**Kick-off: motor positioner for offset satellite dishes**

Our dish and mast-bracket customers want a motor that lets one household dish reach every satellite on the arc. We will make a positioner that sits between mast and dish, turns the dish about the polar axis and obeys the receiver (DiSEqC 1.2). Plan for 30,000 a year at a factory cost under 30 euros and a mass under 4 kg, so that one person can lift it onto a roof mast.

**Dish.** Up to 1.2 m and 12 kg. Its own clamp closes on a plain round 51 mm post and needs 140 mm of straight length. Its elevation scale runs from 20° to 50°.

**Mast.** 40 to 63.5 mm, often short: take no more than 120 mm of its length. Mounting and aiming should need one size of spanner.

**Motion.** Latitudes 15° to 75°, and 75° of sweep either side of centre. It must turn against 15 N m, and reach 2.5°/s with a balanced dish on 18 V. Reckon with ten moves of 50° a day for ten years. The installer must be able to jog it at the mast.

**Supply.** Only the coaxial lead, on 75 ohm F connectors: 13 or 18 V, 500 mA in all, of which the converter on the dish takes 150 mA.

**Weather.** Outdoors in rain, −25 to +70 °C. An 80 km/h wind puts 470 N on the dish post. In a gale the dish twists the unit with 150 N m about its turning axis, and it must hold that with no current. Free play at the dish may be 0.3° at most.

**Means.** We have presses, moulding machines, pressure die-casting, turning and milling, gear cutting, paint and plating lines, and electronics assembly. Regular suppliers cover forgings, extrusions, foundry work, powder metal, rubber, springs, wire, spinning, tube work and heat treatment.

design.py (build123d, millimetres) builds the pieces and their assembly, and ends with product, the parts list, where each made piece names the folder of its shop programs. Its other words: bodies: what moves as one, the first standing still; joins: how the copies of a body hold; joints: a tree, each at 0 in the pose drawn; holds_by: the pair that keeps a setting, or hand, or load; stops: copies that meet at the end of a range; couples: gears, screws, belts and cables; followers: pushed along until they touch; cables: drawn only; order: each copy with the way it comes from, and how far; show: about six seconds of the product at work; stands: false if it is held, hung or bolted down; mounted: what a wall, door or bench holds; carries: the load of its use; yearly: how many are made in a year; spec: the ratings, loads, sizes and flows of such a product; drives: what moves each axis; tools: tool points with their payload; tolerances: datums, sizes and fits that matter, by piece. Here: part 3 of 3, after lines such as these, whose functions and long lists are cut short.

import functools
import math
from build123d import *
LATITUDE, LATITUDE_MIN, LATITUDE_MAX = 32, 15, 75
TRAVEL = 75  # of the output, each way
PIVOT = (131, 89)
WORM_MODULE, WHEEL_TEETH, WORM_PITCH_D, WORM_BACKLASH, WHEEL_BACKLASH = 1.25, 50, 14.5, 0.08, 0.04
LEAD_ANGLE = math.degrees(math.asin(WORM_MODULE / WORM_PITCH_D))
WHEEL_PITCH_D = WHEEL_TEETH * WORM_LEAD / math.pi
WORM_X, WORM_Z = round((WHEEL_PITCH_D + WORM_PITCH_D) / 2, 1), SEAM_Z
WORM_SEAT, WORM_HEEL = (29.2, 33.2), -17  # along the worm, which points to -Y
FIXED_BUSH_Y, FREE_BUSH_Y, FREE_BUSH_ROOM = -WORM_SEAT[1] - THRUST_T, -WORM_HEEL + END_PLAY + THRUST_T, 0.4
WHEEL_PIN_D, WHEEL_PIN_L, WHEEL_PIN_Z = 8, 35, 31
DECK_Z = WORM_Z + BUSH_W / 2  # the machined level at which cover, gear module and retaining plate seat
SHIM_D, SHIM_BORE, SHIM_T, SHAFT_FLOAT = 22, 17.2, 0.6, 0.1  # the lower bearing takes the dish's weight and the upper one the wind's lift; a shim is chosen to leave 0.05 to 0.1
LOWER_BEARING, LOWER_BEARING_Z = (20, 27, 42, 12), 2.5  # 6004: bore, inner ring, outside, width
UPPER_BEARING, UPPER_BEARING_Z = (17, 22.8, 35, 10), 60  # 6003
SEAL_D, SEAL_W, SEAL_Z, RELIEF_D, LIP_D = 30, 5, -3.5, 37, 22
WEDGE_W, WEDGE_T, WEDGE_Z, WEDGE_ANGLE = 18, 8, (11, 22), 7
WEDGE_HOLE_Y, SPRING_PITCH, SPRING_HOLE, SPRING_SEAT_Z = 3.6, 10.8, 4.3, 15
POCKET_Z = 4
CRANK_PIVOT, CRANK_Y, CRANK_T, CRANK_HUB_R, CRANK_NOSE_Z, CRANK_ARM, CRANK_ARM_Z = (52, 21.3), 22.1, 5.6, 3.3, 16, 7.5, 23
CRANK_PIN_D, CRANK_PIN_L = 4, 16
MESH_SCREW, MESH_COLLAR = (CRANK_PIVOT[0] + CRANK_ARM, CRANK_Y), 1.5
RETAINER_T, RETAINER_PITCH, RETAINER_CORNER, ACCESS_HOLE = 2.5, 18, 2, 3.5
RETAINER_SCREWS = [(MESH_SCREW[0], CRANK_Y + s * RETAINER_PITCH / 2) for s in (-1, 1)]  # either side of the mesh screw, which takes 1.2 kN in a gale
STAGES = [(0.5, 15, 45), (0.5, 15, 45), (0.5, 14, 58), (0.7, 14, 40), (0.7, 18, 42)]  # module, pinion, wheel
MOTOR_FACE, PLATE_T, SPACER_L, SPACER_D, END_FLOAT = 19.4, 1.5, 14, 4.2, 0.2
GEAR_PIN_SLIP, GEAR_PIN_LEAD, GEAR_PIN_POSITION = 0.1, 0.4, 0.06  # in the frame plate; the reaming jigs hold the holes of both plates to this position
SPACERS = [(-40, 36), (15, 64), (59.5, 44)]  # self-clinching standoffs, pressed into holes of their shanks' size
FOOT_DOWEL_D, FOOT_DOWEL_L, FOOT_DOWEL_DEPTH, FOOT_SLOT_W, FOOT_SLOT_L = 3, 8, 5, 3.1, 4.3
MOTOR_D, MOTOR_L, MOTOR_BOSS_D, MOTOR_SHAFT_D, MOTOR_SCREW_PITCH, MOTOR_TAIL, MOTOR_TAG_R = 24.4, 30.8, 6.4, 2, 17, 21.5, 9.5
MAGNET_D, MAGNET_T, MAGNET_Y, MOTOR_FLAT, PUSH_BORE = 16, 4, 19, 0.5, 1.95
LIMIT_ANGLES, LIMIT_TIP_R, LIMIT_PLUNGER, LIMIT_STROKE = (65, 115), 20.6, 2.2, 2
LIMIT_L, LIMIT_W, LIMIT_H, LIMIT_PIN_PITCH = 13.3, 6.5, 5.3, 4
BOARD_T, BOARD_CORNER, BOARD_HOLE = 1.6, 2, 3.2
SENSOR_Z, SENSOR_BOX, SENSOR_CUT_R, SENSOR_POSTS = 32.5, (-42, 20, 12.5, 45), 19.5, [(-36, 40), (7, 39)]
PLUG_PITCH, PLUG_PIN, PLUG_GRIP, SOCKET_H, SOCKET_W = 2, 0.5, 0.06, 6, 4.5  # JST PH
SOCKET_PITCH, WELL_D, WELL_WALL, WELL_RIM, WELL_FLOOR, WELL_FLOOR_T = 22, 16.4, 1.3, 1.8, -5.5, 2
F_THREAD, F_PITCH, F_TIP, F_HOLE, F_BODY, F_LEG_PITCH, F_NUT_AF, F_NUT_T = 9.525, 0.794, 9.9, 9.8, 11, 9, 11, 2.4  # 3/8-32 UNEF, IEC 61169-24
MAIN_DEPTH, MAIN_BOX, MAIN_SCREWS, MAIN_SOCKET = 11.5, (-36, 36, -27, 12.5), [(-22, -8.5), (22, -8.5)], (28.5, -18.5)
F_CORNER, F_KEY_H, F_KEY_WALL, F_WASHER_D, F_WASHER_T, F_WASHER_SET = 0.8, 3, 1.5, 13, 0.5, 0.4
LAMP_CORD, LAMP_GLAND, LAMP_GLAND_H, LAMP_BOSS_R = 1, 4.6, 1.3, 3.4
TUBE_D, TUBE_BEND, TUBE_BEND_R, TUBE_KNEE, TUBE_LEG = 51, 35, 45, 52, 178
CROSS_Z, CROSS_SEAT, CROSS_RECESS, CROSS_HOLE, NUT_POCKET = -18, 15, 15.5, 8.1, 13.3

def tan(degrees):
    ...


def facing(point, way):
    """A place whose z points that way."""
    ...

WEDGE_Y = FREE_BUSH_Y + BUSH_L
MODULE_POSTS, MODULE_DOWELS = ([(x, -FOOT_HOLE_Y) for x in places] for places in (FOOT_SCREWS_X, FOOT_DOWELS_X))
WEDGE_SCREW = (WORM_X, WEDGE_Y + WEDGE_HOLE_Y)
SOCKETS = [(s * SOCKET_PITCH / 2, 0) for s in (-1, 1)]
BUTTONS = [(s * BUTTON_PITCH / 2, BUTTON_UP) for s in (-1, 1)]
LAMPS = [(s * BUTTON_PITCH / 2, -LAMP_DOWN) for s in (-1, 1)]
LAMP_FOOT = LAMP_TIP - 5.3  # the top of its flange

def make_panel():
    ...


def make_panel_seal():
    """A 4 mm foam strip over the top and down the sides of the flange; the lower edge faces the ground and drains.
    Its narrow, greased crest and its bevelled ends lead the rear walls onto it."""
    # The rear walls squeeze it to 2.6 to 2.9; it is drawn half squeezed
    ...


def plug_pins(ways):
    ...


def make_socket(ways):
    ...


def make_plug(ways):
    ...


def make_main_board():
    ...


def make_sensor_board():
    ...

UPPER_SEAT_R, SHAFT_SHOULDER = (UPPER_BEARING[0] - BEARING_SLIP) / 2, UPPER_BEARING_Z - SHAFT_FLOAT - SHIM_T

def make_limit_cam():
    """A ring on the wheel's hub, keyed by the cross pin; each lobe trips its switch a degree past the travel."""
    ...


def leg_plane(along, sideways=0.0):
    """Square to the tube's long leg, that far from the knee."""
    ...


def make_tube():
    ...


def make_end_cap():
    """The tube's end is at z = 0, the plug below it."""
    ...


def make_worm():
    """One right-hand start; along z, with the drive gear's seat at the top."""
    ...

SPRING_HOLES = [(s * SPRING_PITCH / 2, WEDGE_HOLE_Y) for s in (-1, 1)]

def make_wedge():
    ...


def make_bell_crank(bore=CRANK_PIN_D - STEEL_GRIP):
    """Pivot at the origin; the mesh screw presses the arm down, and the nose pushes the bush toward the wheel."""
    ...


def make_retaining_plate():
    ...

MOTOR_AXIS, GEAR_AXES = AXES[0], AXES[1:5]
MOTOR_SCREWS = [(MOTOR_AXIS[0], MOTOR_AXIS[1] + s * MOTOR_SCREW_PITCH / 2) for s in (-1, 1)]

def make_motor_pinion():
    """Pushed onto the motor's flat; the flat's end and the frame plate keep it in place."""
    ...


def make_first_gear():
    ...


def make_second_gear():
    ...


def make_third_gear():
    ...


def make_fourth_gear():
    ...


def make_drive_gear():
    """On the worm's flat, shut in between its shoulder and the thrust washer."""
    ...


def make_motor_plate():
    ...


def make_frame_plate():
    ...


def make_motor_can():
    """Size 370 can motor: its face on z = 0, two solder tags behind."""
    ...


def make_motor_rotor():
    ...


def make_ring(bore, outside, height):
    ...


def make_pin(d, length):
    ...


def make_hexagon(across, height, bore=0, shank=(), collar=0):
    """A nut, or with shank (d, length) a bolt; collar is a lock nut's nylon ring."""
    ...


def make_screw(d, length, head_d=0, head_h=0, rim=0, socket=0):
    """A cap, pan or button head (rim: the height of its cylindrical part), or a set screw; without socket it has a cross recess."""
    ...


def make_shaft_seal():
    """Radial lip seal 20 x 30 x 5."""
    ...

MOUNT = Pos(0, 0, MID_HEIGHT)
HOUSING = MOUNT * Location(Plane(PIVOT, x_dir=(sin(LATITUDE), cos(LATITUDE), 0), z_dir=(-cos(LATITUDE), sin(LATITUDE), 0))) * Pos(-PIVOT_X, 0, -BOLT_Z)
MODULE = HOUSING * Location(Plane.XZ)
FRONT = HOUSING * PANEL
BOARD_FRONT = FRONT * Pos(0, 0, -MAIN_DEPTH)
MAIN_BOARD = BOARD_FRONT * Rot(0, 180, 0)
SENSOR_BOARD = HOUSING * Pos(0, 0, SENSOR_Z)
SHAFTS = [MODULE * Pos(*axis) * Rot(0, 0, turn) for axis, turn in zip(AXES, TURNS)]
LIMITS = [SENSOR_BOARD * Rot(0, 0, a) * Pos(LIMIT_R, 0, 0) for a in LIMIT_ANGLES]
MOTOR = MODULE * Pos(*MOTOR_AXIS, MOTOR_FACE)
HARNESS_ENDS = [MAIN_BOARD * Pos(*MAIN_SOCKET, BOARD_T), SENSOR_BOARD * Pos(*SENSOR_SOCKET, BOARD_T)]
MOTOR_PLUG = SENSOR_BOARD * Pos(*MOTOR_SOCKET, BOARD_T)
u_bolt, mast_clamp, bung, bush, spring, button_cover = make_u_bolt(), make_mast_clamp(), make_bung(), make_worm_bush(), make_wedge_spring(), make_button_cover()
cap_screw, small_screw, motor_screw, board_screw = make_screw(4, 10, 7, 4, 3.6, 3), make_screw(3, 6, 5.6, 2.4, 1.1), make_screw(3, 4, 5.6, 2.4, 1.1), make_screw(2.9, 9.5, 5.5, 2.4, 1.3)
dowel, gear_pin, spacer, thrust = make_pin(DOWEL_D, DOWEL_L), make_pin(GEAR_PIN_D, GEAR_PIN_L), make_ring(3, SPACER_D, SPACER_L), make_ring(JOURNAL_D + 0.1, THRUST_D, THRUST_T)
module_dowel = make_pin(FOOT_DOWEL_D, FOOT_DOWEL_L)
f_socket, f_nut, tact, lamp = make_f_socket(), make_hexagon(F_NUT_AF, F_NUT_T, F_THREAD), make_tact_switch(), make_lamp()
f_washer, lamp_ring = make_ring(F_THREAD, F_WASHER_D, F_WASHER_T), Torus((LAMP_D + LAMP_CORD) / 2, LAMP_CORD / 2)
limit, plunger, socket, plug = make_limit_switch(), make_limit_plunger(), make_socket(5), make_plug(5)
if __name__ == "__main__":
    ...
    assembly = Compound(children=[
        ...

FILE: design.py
        HOUSING * make_limit_cam(),  # Limit cam-1
        HOUSING * facing((0, -WHEEL_PIN_L / 2, WHEEL_PIN_Z), (0, 1, 0)) * make_pin(WHEEL_PIN_D, WHEEL_PIN_L),  # Wheel pin-1
        HOUSING * Pos(0, 0, SEAL_Z) * make_shaft_seal(),  # Shaft seal-1
        HOUSING * Pos(0, 0, LOWER_BEARING_Z) * make_ring(*LOWER_BEARING[:2], LOWER_BEARING[3]),  # Lower bearing inner ring-1
        HOUSING * Pos(0, 0, LOWER_BEARING_Z) * make_ring(LOWER_BEARING[1] + 0.1, *LOWER_BEARING[2:]),  # Lower bearing outer ring-1
        HOUSING * Pos(0, 0, UPPER_BEARING_Z) * make_ring(*UPPER_BEARING[:2], UPPER_BEARING[3]),  # Upper bearing inner ring-1
        HOUSING * Pos(0, 0, UPPER_BEARING_Z) * make_ring(UPPER_BEARING[1] + 0.1, *UPPER_BEARING[2:]),  # Upper bearing outer ring-1
        HOUSING * Pos(0, 0, SHAFT_SHOULDER) * make_ring(SHIM_BORE, SHIM_D, SHIM_T),  # Bearing shim-1
        HOUSING * make_tube(),  # Tube-1
        HOUSING * Location(leg_plane(TUBE_LEG)) * make_end_cap(),  # End cap-1
        HOUSING * facing((0, CROSS_SEAT, CROSS_Z), (0, 1, 0)) * make_screw(8, 40, 13, 8, 7.2, 6),  # Cross bolt-1
        MODULE * Pos(0, CROSS_Z, CROSS_SEAT) * make_hexagon(13, 6.8, 8, collar=2.4),  # Cross nut-1
        SHAFTS[5] * make_worm(),  # Worm-1
        SHAFTS[5] * make_drive_gear(),  # Drive gear-1
        *[SHAFTS[5] * Pos(0, 0, z) * thrust for z in (WORM_SEAT[1], -FREE_BUSH_Y)],  # Thrust washer
        *[SHAFTS[5] * Pos(0, 0, z) * bush for z in (-FIXED_BUSH_Y, -WEDGE_Y)],  # Worm bush
        HOUSING * Pos(WORM_X, WEDGE_Y, WEDGE_Z[1]) * make_wedge(),  # Wedge-1
        *[HOUSING * Pos(WORM_X + x, WEDGE_Y + y, SPRING_SEAT_Z) * spring for x, y in SPRING_HOLES],  # Wedge spring
        HOUSING * Pos(*WEDGE_SCREW, POCKET_Z + 20) * make_screw(3, 20, socket=1.5),  # Wedge screw-1
        MODULE * Pos(*CRANK_PIVOT, -CRANK_Y) * make_bell_crank(),  # Bell crank-1
        MODULE * Pos(*CRANK_PIVOT, -CRANK_Y - CRANK_PIN_L / 2) * make_pin(CRANK_PIN_D, CRANK_PIN_L),  # Crank pin-1
        HOUSING * Pos(0, 0, DECK_Z) * make_retaining_plate(),  # Retaining plate-1
        HOUSING * Pos(*MESH_SCREW, CRANK_ARM_Z + 10) * make_screw(4, 10, socket=2),  # Mesh screw-1
        *[HOUSING * Pos(x, y, DECK_Z + RETAINER_T) * cap_screw for x, y in RETAINER_SCREWS],  # Plate screw
        MODULE * Pos(0, 0, MOTOR_FACE) * make_motor_plate(),  # Motor plate-1
        MODULE * Pos(0, 0, MOTOR_FACE + SPACER_L) * make_frame_plate(),  # Frame plate-1
        *[MODULE * Pos(x, y, MOTOR_FACE) * spacer for x, y in SPACERS],  # Spacer
        *[MODULE * Pos(x, y, MOTOR_FACE + SPACER_L + PLATE_T) * small_screw for x, y in SPACERS],  # Frame screw
        *[HOUSING * Pos(x, y, DECK_Z + PLATE_T) * cap_screw for x, y in MODULE_POSTS],  # Module screw
        *[HOUSING * Pos(x, y, DECK_Z - FOOT_DOWEL_DEPTH) * module_dowel for x, y in MODULE_DOWELS],  # Module dowel
        *[MODULE * Pos(x, y, MOTOR_FACE) * gear_pin for x, y in GEAR_AXES],  # Gear pin
        MOTOR * make_motor_can(),  # Motor-1
        SHAFTS[0] * Pos(0, 0, MOTOR_FACE) * make_motor_rotor(),  # Motor rotor-1
        *[MODULE * Pos(x, y, MOTOR_FACE + PLATE_T) * motor_screw for x, y in MOTOR_SCREWS],  # Motor screw
        SHAFTS[0] * Pos(0, 0, -MAGNET_Y - MAGNET_T / 2) * make_ring(PUSH_BORE, MAGNET_D, MAGNET_T),  # Encoder magnet-1
        SHAFTS[0] * make_motor_pinion(),  # Motor pinion-1
        SHAFTS[1] * make_first_gear(),  # First gear-1
        SHAFTS[2] * make_second_gear(),  # Second gear-1
        SHAFTS[3] * make_third_gear(),  # Third gear-1
        SHAFTS[4] * make_fourth_gear(),  # Fourth gear-1
        SENSOR_BOARD * make_sensor_board(),  # Sensor board-1
        *[SENSOR_BOARD * Pos(x, y, BOARD_T) * small_screw for x, y in SENSOR_POSTS],  # Sensor board screw
        *[place * limit for place in LIMITS],  # Limit switch
        *[place * plunger for place in LIMITS],  # Limit plunger
        FRONT * make_panel(),  # Panel-1
        FRONT * make_panel_seal(),  # Panel seal-1
        MAIN_BOARD * make_main_board(),  # Main board-1
        *[MAIN_BOARD * Pos(x, y, BOARD_T) * board_screw for x, y in MAIN_SCREWS],  # Main board screw
        *[BOARD_FRONT * Pos(x, y) * f_socket for x, y in SOCKETS],  # F socket
        *[FRONT * Pos(x, y, WELL_FLOOR + F_WASHER_SET - F_WASHER_T) * f_washer for x, y in SOCKETS],  # F sealing washer
        *[FRONT * Pos(x, y, WELL_FLOOR + F_WASHER_SET) * f_nut for x, y in SOCKETS],  # F nut
        *[BOARD_FRONT * Pos(x, y) * tact for x, y in BUTTONS],  # Button switch
        *[BOARD_FRONT * Pos(x, y) * button_cover for x, y in BUTTONS],  # Button cover
        BOARD_FRONT * Pos(*LAMPS[0]) * lamp,  # Green LED-1
        BOARD_FRONT * Pos(*LAMPS[1]) * lamp,  # Red LED-1
        *[FRONT * Pos(x, y, LAMP_FOOT + LAMP_GLAND_H / 2) * lamp_ring for x, y in LAMPS],  # Lamp O-ring
        *[place * socket for place in HARNESS_ENDS],  # Harness socket
        *[place * plug for place in HARNESS_ENDS],  # Harness plug
        MOTOR_PLUG * make_socket(2),  # Motor socket-1
        MOTOR_PLUG * make_plug(2),  # Motor plug-1
    ])


def point(place, x=0.0, y=0.0, z=0.0):
    return [round(v, 3) for v in (place * Pos(x, y, z)).position]


def way(place, x=0.0, y=0.0, z=1.0):
    return [round(v, 5) for v in (place * Pos(x, y, z)).position - place.position]


def copies(name, count):
    return [f"{name}-{k + 1}" for k in range(count)]


def made(material, finish, folder, **more):
    return {"folder": folder, "material": material, "finish": finish, **more}


def thread(male, d, pitch, start, end):
    return {"male": male, "d": d, "pitch": pitch, "from": list(start), "to": list(end)}


def put(names, direction=None, travel=40, **more):
    return {"put": [names] if isinstance(names, str) else names, **({"from": direction, "travel": travel} if direction else {}), **more}


AXIAL, BELOW, OUTBOARD, INBOARD = way(HOUSING), way(HOUSING, z=-1), way(MODULE), way(MODULE, z=-1)
PANEL_OUT, PANEL_IN = way(FRONT), way(FRONT, z=-1)
SILVER, PLATED = "#c9cacc paint", "zinc steel"
MOTOR_NAME = "brushed DC motor, size 370, 18 V, 5600 rpm free, 0.64 A and 19 mN m stalled, with flatted shaft and rear shaft for the Hall encoder"
LIMIT_NAME = "sealed subminiature limit switch with long-stroke plunger for cams, trips at 0.8 of 2 mm, 24 V 1 A"
GEAR_BODIES = ["rotor", "first gear", "second gear", "third gear", "fourth gear", "worm"]
GEAR_COPIES = ["Motor pinion-1", "First gear-1", "Second gear-1", "Third gear-1", "Fourth gear-1", "Drive gear-1"]
LIMIT_BODIES = ["east limit", "west limit"]
MOUNT_COPIES = ["Bracket-1", *copies("U-bolt", 2), *copies("Mast clamp", 2), *copies("Washer", 4), *copies("Clamp nut", 4)]
HOUSING_COPIES = [
    "Lower housing-1", "Cover-1", "Gasket-1", "Rating label-1", "Washer-5", "Washer-6", "Shaft seal-1", "Lower bearing outer ring-1", "Upper bearing outer ring-1",
    "Wedge-1", "Wedge screw-1", "Bell crank-1", "Crank pin-1", "Retaining plate-1", "Mesh screw-1", "Motor plate-1", "Frame plate-1",
    "Pointer washer-1", "Mirrored pointer washer-1", "Motor-1", "Sensor board-1", "Panel-1", "Panel seal-1", "Main board-1", "Green LED-1", "Red LED-1", "Motor socket-1", "Motor plug-1",
    *copies("Front screw", 4), *copies("Gear pin", 4), *copies("Spacer", 3), *copies("Frame screw", 3),
    *(name for piece in ("Access plug", "Module dowel", "Pivot bolt", "Lock bolt", "Rear screw", "Dowel", "Thrust washer", "Worm bush", "Wedge spring", "Plate screw", "Module screw",
                         "Motor screw", "Sensor board screw", "Limit switch", "Main board screw", "F socket", "F nut", "Button switch", "Button cover", "Harness socket",
                         "Harness plug", "F sealing washer", "Lamp O-ring") for name in copies(piece, 2))]
PLUG_TOP = SOCKET_H + 2
TAG_END = -MOTOR_L - 3

product = {
    "name": "Satellite dish motor positioner, DiSEqC 1.2, outdoor",
    "yearly": 30000,
    "pieces": {
        "Bracket": made("structural steel S355", SILVER, "bracket"),
        "U-bolt": made("bolt steel 23MnB4", PLATED, "u_bolt"),
        "Mast clamp": made("structural steel S355", PLATED, "mast_clamp"),
        "Pointer washer": made("steel DC01", PLATED, "pointer_washer"),
        "Mirrored pointer washer": made("steel DC01", PLATED, "mirrored_pointer_washer"),
        "Lower housing": made("aluminium A380", SILVER, "lower_housing"),
        "Cover": made("aluminium A380", SILVER, "cover"),
        "Panel": made("ASA", "#cfd0d2 plastic", "panel"),
        "Button cover": made("silicone", "#b9babc plastic", "button_cover"),
        "Main board": made("FR4", "green", "main_board"),
        "Sensor board": made("FR4", "green", "sensor_board"),
        "Tube": made("aluminium A356", SILVER, "tube"),
        "End cap": made("ASA", "#d6d7d8 plastic", "end_cap"),
        "Output shaft": made("alloy steel 42CrMo4", PLATED, "output_shaft"),
        "Worm wheel": made("case-hardening steel 16MnCr5", "blackened steel", "worm_wheel"),
        "Limit cam": made("acetal (POM)", "white plastic", "limit_cam"),
        "Worm": made("case-hardening steel 16MnCr5", "blackened steel", "worm"),
        "Worm bush": made("sintered bronze", "bronze", "worm_bush"),
        "Wedge": made("sintered steel", "blackened steel", "wedge"),
        "Wedge spring": made("stainless steel 304", "stainless steel", "wedge_spring"),
        "Bell crank": made("sintered steel", "blackened steel", "bell_crank"),
        "Retaining plate": made("structural steel S355", PLATED, "retaining_plate"),
        "Motor plate": made("galvanised steel DX51D", PLATED, "motor_plate"),
        "Frame plate": made("galvanised steel DX51D", PLATED, "frame_plate"),
        "Motor pinion": made("acetal (POM)", "white plastic", "motor_pinion"),
        "First gear": made("PA6", "#e8dfc0 plastic", "first_gear"),
        "Second gear": made("acetal (POM)", "white plastic", "second_gear"),
        "Third gear": made("sintered steel", "blackened steel", "third_gear"),
        "Fourth gear": made("sintered steel", "blackened steel", "fourth_gear"),
        "Drive gear": made("sintered steel", "blackened steel", "drive_gear"),
        # The metric screws inside the housing go in with thread lock; the mesh screw and the wedge screw have nylon patches (DIN 267-28), and stay where they are set.
        **{name: {"bought": size, "finish": PLATED} for name, size in {
            "Washer": "ISO7089 M8", "Clamp nut": "ISO4032 M8", "Pivot bolt": "ISO4017 M8x20", "Lock bolt": "ISO4017 M8x20", "Cross bolt": "ISO4762 M8x40",
            "Cross nut": "ISO7040 M8", "Front screw": "ISO7380 M5x40", "Rear screw": "ISO7045 M5x35", "Plate screw": "ISO4762 M4x10", "Module screw": "ISO4762 M4x10",
            "Frame screw": "ISO7045 M3x6", "Sensor board screw": "ISO7045 M3x6", "Motor screw": "ISO7045 M3x4", "Main board screw": "TAPPING 2.9x9.5",
            "Wedge screw": "ISO4026 M3x20", "Mesh screw": "ISO4026 M4x10", "Spacer": "STANDOFF M3x14"}.items()},
        **{name: {"bought": size} for name, size in {
            "Dowel": "ISO2338 4x12", "Module dowel": "ISO2338 3x8", "Gear pin": "ISO2338 3x16", "Crank pin": "ISO2338 4x16", "Wheel pin": "ISO2338 8x35",
            "Lower bearing inner ring": "BEARING 6004", "Lower bearing outer ring": "BEARING 6004",
            "Upper bearing inner ring": "BEARING 6003", "Upper bearing outer ring": "BEARING 6003"}.items()},
        "Thrust washer": {"bought": "hardened thrust washer DIN 988 8 x 14 x 1", "material": "spring steel", "finish": "steel", "grams": 0.8},
        "Bearing shim": {"bought": "shim ring 17.2 x 22, chosen from 0.4 to 0.8 thick in steps of 0.05", "material": "spring steel", "finish": "steel", "grams": 0.7},
        "Gasket": {"bought": "closed-cell EPDM sponge cord 1.6, 400 long", "material": "foam", "finish": "black rubber", "grams": 0.4},
        "Access plug": {"bought": "EPDM blanking plug for a 5 mm hole", "material": "rubber EPDM", "finish": "grey rubber", "grams": 0.25},
        "F sealing washer": {"bought": "sealing washer for F sockets, EPDM 9.5 x 13 x 0.5", "material": "rubber EPDM", "finish": "black rubber", "grams": 0.04},
        "Lamp O-ring": {"bought": "ORING 3x1", "material": "rubber EPDM"},
        "Shaft seal": {"bought": "radial shaft seal 20 x 30 x 5 NBR", "material": "rubber NBR", "finish": "black rubber", "grams": 3},
        "Panel seal": {"bought": "self-adhesive EPDM foam strip 4 x 4, D profile", "material": "foam", "finish": "black rubber", "grams": 0.1},
        "Rating label": {"bought": "self-adhesive polyester label 26 x 10", "material": "PET", "finish": "white plastic", "grams": 0.05},
        "Motor": {"bought": MOTOR_NAME, "material": "steel", "finish": PLATED, "grams": 34,
                  "threads": [thread(False, 3, 0.5, (0, s * MOTOR_SCREW_PITCH / 2, 0), (0, s * MOTOR_SCREW_PITCH / 2, -3.2)) for s in (-1, 1)]},
        "Motor rotor": {"bought": MOTOR_NAME, "material": "steel", "finish": "steel", "grams": 17},
        "Encoder magnet": {"bought": "two-pole bonded ferrite encoder magnet 16 x 4, with plastic push-on hub for a 2 mm shaft", "material": "ferrite", "finish": "dark grey plastic", "grams": 3},
        "Limit switch": {"bought": LIMIT_NAME, "material": "PBT-GF30", "finish": "black plastic", "grams": 0.6},
        "Limit plunger": {"bought": LIMIT_NAME, "material": "acetal (POM)", "finish": "red plastic", "grams": 0.05},
        "F socket": {"bought": "F socket for boards, 3/8-32 UNEF, 75 ohm, 24 V 1 A", "material": "brass", "finish": "#b8ad8a paint", "grams": 8,
                     "threads": [thread(True, F_THREAD, F_PITCH, (0, 0, MAIN_DEPTH + F_TIP), (0, 0, MAIN_DEPTH + WELL_FLOOR - 1))]},
        "F nut": {"bought": "panel nut 3/8-32 UNEF", "material": "brass", "finish": "brass", "grams": 0.8,
                  "threads": [thread(False, F_THREAD, F_PITCH, (0, 0, 0), (0, 0, F_NUT_T))]},
        "Button switch": {"bought": "tact switch 6 x 6 x 9.5, 12 V 50 mA", "material": "PBT-GF30", "finish": "black plastic", "grams": 0.4},
        "Green LED": {"bought": "green LED 3 mm, 2.1 V 20 mA, long legs", "material": "epoxy", "finish": "#0a8a28 plastic", "grams": 0.15},
        "Red LED": {"bought": "red LED 3 mm, 2 V 20 mA, long legs", "material": "epoxy", "finish": "#a01820 plastic", "grams": 0.15},
        **{name: {"bought": part, "material": "PA6", "finish": "white plastic", "grams": 0.3} for name, part in {
            "Harness socket": "JST B5B-PH-K header, 2 A", "Harness plug": "JST PHR-5 keyed plug, 2 A",
            "Motor socket": "JST B2B-PH-K header, 2 A", "Motor plug": "JST PHR-2 keyed plug, 2 A"}.items()},
    },
    "bodies": {
        "bracket": MOUNT_COPIES,
        "housing": HOUSING_COPIES,
        "output": ["Output shaft-1", "Worm wheel-1", "Limit cam-1", "Wheel pin-1", "Lower bearing inner ring-1", "Upper bearing inner ring-1",
                   "Bearing shim-1", "Tube-1", "End cap-1", "Cross bolt-1", "Cross nut-1"],
        "worm": ["Worm-1", "Drive gear-1"],
        "rotor": ["Motor rotor-1", "Motor pinion-1", "Encoder magnet-1"],
        **{body: [copy] for body, copy in zip(GEAR_BODIES[1:5], GEAR_COPIES[1:5])},
        **{body: [copy] for body, copy in zip(LIMIT_BODIES, copies("Limit plunger", 2))},
    },
    "joins": [
        ["Shaft seal-1", "Lower housing-1", "press"], ["Lower bearing inner ring-1", "Output shaft-1", "press"], ["Upper bearing outer ring-1", "Cover-1", "press"],
        ["Worm wheel-1", "Output shaft-1", "press"], ["Wheel pin-1", "Output shaft-1", "press"], ["End cap-1", "Tube-1", "snap"],
        ["Crank pin-1", "Bell crank-1", "press"], ["Motor pinion-1", "Motor rotor-1", "press"], ["Encoder magnet-1", "Motor rotor-1", "press"],
        ["Rating label-1", "Cover-1", "glue"], ["Panel seal-1", "Panel-1", "glue"], ["Motor plug-1", "Motor socket-1", "press"],
        *([name, "Lower housing-1", "press"] for name in copies("Dowel", 2) + copies("Module dowel", 2)),
        *([name, "Cover-1", "press"] for name in copies("Access plug", 2)),
        *([name, "Motor plate-1", "press"] for name in copies("Gear pin", 4) + copies("Spacer", 3)),
        *([a, b, "press"] for a, b in zip(copies("Harness plug", 2), copies("Harness socket", 2))),
        *([name, "Main board-1", "solder"] for name in [*copies("F socket", 2), *copies("Button switch", 2), "Green LED-1", "Red LED-1", "Harness socket-1"]),
        *([name, "Sensor board-1", "solder"] for name in [*copies("Limit switch", 2), "Harness socket-2", "Motor socket-1"]),
    ],
    # The heading is set by turning the whole unit on the installer's mast. The latitude is held by the four M8 bolts, which clamp the cheeks to the lugs: 290 N m.
    "joints": [
        {"name": "latitude", "type": "hinge", "on": "bracket", "moves": "housing", "at": point(MOUNT, *PIVOT), "axis": [0, 0, -1],
         "range": [LATITUDE_MIN - LATITUDE, LATITUDE_MAX - LATITUDE], "holds_by": ["Lower housing-1", "Bracket-1"]},
        {"name": "output", "type": "hinge", "on": "housing", "moves": "output", "at": point(HOUSING), "axis": AXIAL, "range": [-TRAVEL, TRAVEL]},
        *({"name": body, "type": "hinge", "on": "housing", "moves": body, "at": point(place, z=MOTOR_FACE), "axis": OUTBOARD} for body, place in zip(GEAR_BODIES, SHAFTS)),
        *({"name": body, "type": "slide", "on": "housing", "moves": body, "at": point(place, z=-LIMIT_H / 2), "axis": way(place, 1, 0, 0), "range": [0, LIMIT_STROKE]}
          for body, place in zip(LIMIT_BODIES, LIMITS)),
    ],
    "stops": [{"joint": "latitude", "at": end - LATITUDE, "between": [copy, "Bracket-1"]} for end, copy in ((LATITUDE_MIN, "Lock bolt-1"), (LATITUDE_MAX, "Pointer washer-1"))],

    "couples": [
        {"follows": "worm", "drive": "output", "ratio": WHEEL_TEETH, "between": ["Worm-1", "Worm wheel-1"]},
        *({"follows": GEAR_BODIES[k], "drive": GEAR_BODIES[k + 1], "ratio": -STAGES[k][2] / STAGES[k][1], "between": GEAR_COPIES[k:k + 2]} for k in range(4, -1, -1)),
    ],
    "followers": [{"joint": body, "between": [copy, "Limit cam-1"], "toward": -1} for body, copy in zip(LIMIT_BODIES, copies("Limit plunger", 2))],
    # All gears, pins, bushes and thrust washers run in synthetic moly grease for -40 to 120 C; the wedge stays dry. The worm locks itself, so there is no brake.
    # 12400:1, at 0.94 a spur stage and 0.28 at the worm and its thrust washers; the motor has 28 ohm and 30 mN m/A. 15 N m takes 0.21 A, and the limit of 0.3 A gives 22.
    # A hot winding with choke, shunt and lead has 38 ohm, so 13 V still drives 0.33 A: both torques hold on either voltage.
    # With a balanced dish it runs at 2.5 degrees a second on 18 V and 1.7 on 13 V; against 15 N m, at 1.6 and 0.9.
    "drives": [{"joint": "output", "by": ["Motor-1", "Motor rotor-1"], "rated": 15, "peak": 22, "speed": 2.5}],
    "tools": [{"on": "Tube-1", "at": point(HOUSING * Location(leg_plane(TUBE_LEG / 2))), "payload_kg": 12}],
    # Supply: 13 or 18 V, 500 mA, from the receiver on the installer's coaxial lead to F socket 2. F socket 1 passes 150 mA on to the converter; the unit takes 345 at most.
    # Motor rail: 12 to 17.5 V, behind the chokes and the series diode; relays K1 and K2 (13 mA) reverse the motor, and short it at rest.
    # Q4 starts the motor softly and holds it to 300 mA, read at the shunt R12. No current there means an open limit switch, full current a stall: zero is found from the limits.
    # Logic rail: 5 V, 30 mA, from U1; it feeds the controller, the lamps, the buttons and the Hall switch.
    # Harness, five wires of 0.14 mm2: both motor poles, 5 V, Hall signal and ground. Each limit switch breaks one direction on the sensor board.
    # Motor leads, two wires of 0.14 mm2: from the sensor board to the motor's tags. There is no brake, fan or stop button, and no cable crosses a joint.
    "cables": [
        *({"d": 1.1, "finish": f"{colour} plastic", "through": [
            ["housing", point(HARNESS_ENDS[0], pin, 0, PLUG_TOP), way(HARNESS_ENDS[0])],
            ["housing", point(HOUSING, -46.5, MAIN_SOCKET[0] + 0.7 * pin, 36), way(HOUSING, -0.3, 0, 1)],
            ["housing", point(HOUSING, -31, 34 + 0.7 * pin, 56), way(HOUSING, 1, 0.25, 0)],
            ["housing", point(HARNESS_ENDS[1], pin, 0, PLUG_TOP), BELOW]]} for (pin, _), colour in zip(plug_pins(5), ("brown", "blue", "black", "red", "yellow"))),
        *({"d": 1.1, "finish": colour, "through": [
            ["housing", point(MOTOR_PLUG, s * PLUG_PITCH / 2, 0, PLUG_TOP), AXIAL],
            ["housing", point(HOUSING, MOTOR_AXIS[0] + s * (MOTOR_TAG_R + 4), MAGNET_Y + 4, MOTOR_AXIS[1] + 3), OUTBOARD],
            ["housing", point(MOTOR, s * MOTOR_TAG_R, 0, TAG_END), way(MOTOR, -s, 0, 1)]]} for s, colour in ((-1, "red plastic"), (1, "black plastic"))),
    ],
    "order": [
        put("Lower housing-1"), put("Shaft seal-1", AXIAL), put(copies("Dowel", 2) + copies("Module dowel", 2), AXIAL),
        {"group": "worm set", "steps": [put("Worm-1"), put("Drive gear-1", OUTBOARD, 20), put("Thrust washer-1", OUTBOARD, 15), put("Worm bush-1", OUTBOARD, 15),
                                        put("Thrust washer-2", INBOARD, 15), put("Worm bush-2", INBOARD, 15)]},
        put("@worm set", AXIAL),
        {"group": "crank", "steps": [put("Bell crank-1"), put("Crank pin-1", OUTBOARD, 15)]}, put("@crank", AXIAL),
        put("Wedge-1", AXIAL), put("Wedge screw-1", AXIAL), put(copies("Wedge spring", 2), AXIAL), put("Retaining plate-1", AXIAL), put(copies("Plate screw", 2), AXIAL),
        {"group": "spindle", "steps": [put("Output shaft-1"), put("Worm wheel-1", AXIAL, 60), put("Limit cam-1", AXIAL, 60), put("Wheel pin-1", OUTBOARD),
                                       put("Bearing shim-1", AXIAL, 20), put(["Lower bearing inner ring-1", "Lower bearing outer ring-1"], BELOW, 50)]},
        put("@spindle", AXIAL, 80, lead=round(math.pi * WHEEL_PITCH_D / tan(LEAD_ANGLE)), at=point(HOUSING)),
        {"group": "controller", "steps": [put("Main board-1"), put([*copies("F socket", 2), *copies("Button switch", 2), "Green LED-1", "Red LED-1"], PANEL_OUT, 10),
                                          put("Harness socket-1", PANEL_IN, 10), put(copies("Button cover", 2) + copies("Lamp O-ring", 2), PANEL_OUT, 20), put("Panel-1", PANEL_OUT),
                                          put(["Panel seal-1", *copies("F sealing washer", 2)], PANEL_OUT, 20), put(copies("F nut", 2), PANEL_OUT, 20),
                                          put(copies("Main board screw", 2), PANEL_IN, 15), put("Harness plug-1", PANEL_IN, 10)]},
        put("@controller", AXIAL, 70),
        {"group": "sensors", "steps": [put("Sensor board-1"), put(copies("Limit switch", 2) + copies("Limit plunger", 2), BELOW, 10), put(["Harness socket-2", "Motor socket-1"], AXIAL, 10)]},
        put("@sensors", AXIAL, 50), put(copies("Sensor board screw", 2), AXIAL),
        {"group": "gear module", "steps": [
            put("Motor plate-1"), put(copies("Spacer", 3), INBOARD, 20), put(copies("Gear pin", 4), OUTBOARD, 20), put(["Motor-1", "Motor rotor-1"], INBOARD, 25),
            put(copies("Motor screw", 2), OUTBOARD, 20), put("Encoder magnet-1", INBOARD, 10),
            *(put(GEAR_COPIES[k], OUTBOARD, 20) for k in (0, 3, 4, 2, 1)), put("Frame plate-1", OUTBOARD, 20), put(copies("Frame screw", 3), OUTBOARD, 15)]},
        put("@gear module", AXIAL, 60), put(copies("Module screw", 2), AXIAL, 60), put(["Harness plug-2", "Motor plug-1"], AXIAL),
        {"group": "lid", "steps": [put("Cover-1"), put(["Upper bearing inner ring-1", "Upper bearing outer ring-1"], BELOW, 60)]},
        put("Gasket-1", AXIAL, 70), put("@lid", AXIAL, 70), put(copies("Front screw", 4) + copies("Rear screw", 2), BELOW, 50),
        # With the cover on, the mesh screw goes in until the worm drags and back an eighth of a turn; then the wedge screw sets the end play.
        put("Mesh screw-1", AXIAL, 60), put(copies("Access plug", 2), AXIAL, 15), put("Rating label-1", way(HOUSING, -1, 0, 0), 15),
        put("Tube-1", BELOW), put("Cross nut-1", OUTBOARD), put("Cross bolt-1", INBOARD, 60), put("End cap-1", way(HOUSING * Location(leg_plane(0))), 20),
        {"group": "mount", "steps": [put("Bracket-1"), put(copies("U-bolt", 2), [1, 0, 0], 250), put(copies("Mast clamp", 2), [-1, 0, 0], 60),
                                     put(copies("Washer", 4), [-1, 0, 0]), put(copies("Clamp nut", 4), [-1, 0, 0])]},
        put("@mount", [-1, 0, 0], 160),
        put(["Washer-5", "Pointer washer-1"], [0, 0, 1], 10), put(["Washer-6", "Mirrored pointer washer-1"], [0, 0, -1], 10),
        put(["Pivot bolt-1", "Lock bolt-1"], [0, 0, 1], 25), put(["Pivot bolt-2", "Lock bolt-2"], [0, 0, -1], 25),
    ],
    "show": [{"move": {"latitude": 20}, "seconds": 1.2}, {"light": True, "seconds": 0.3}, {"move": {"output": TRAVEL}, "seconds": 1.5},
             {"move": {"output": -TRAVEL}, "seconds": 2.5}, {"move": {"output": 0}, "seconds": 1.3}, {"move": {"latitude": 0}, "seconds": 1}],
    # The pin's hole is drilled and reamed through wheel and shaft, clocked by the flats and the stop lug; each program makes its own part
    "tolerances": {"together": [["Worm wheel", "Output shaft"]],
                   **{plate: {"features": [{"at": [round(x, 3), round(y, 3), PLATE_T / 2], "position": GEAR_PIN_POSITION} for x, y in GEAR_AXES]} for plate in ("Motor plate", "Frame plate")}},
    "stands": False,
    # The mast, which the clamp nuts draw against, is the installer's.
    "mounted": ["Bracket-1", *copies("Mast clamp", 2)],
    "carries": [{"on": ["Tube-1"], "newtons": 120, "way": [0, -1, 0]}],  # the dish, down the mast
    "spec": {
        "grams": 3300,
        "volts": 18, "watts": 3.6, "use": "outdoor", "celsius": [-25, 70],
        "loads": [{"joint": "output", "newton_metres": 150},  # wind on the dish, at rest
                  {"on": "Tube-1", "newtons": 470, "way": [-1, 0, 0], "at": point(HOUSING * Location(leg_plane(TUBE_LEG / 2)))}],  # 80 km/h on a dish of 1.2 m
    },
}
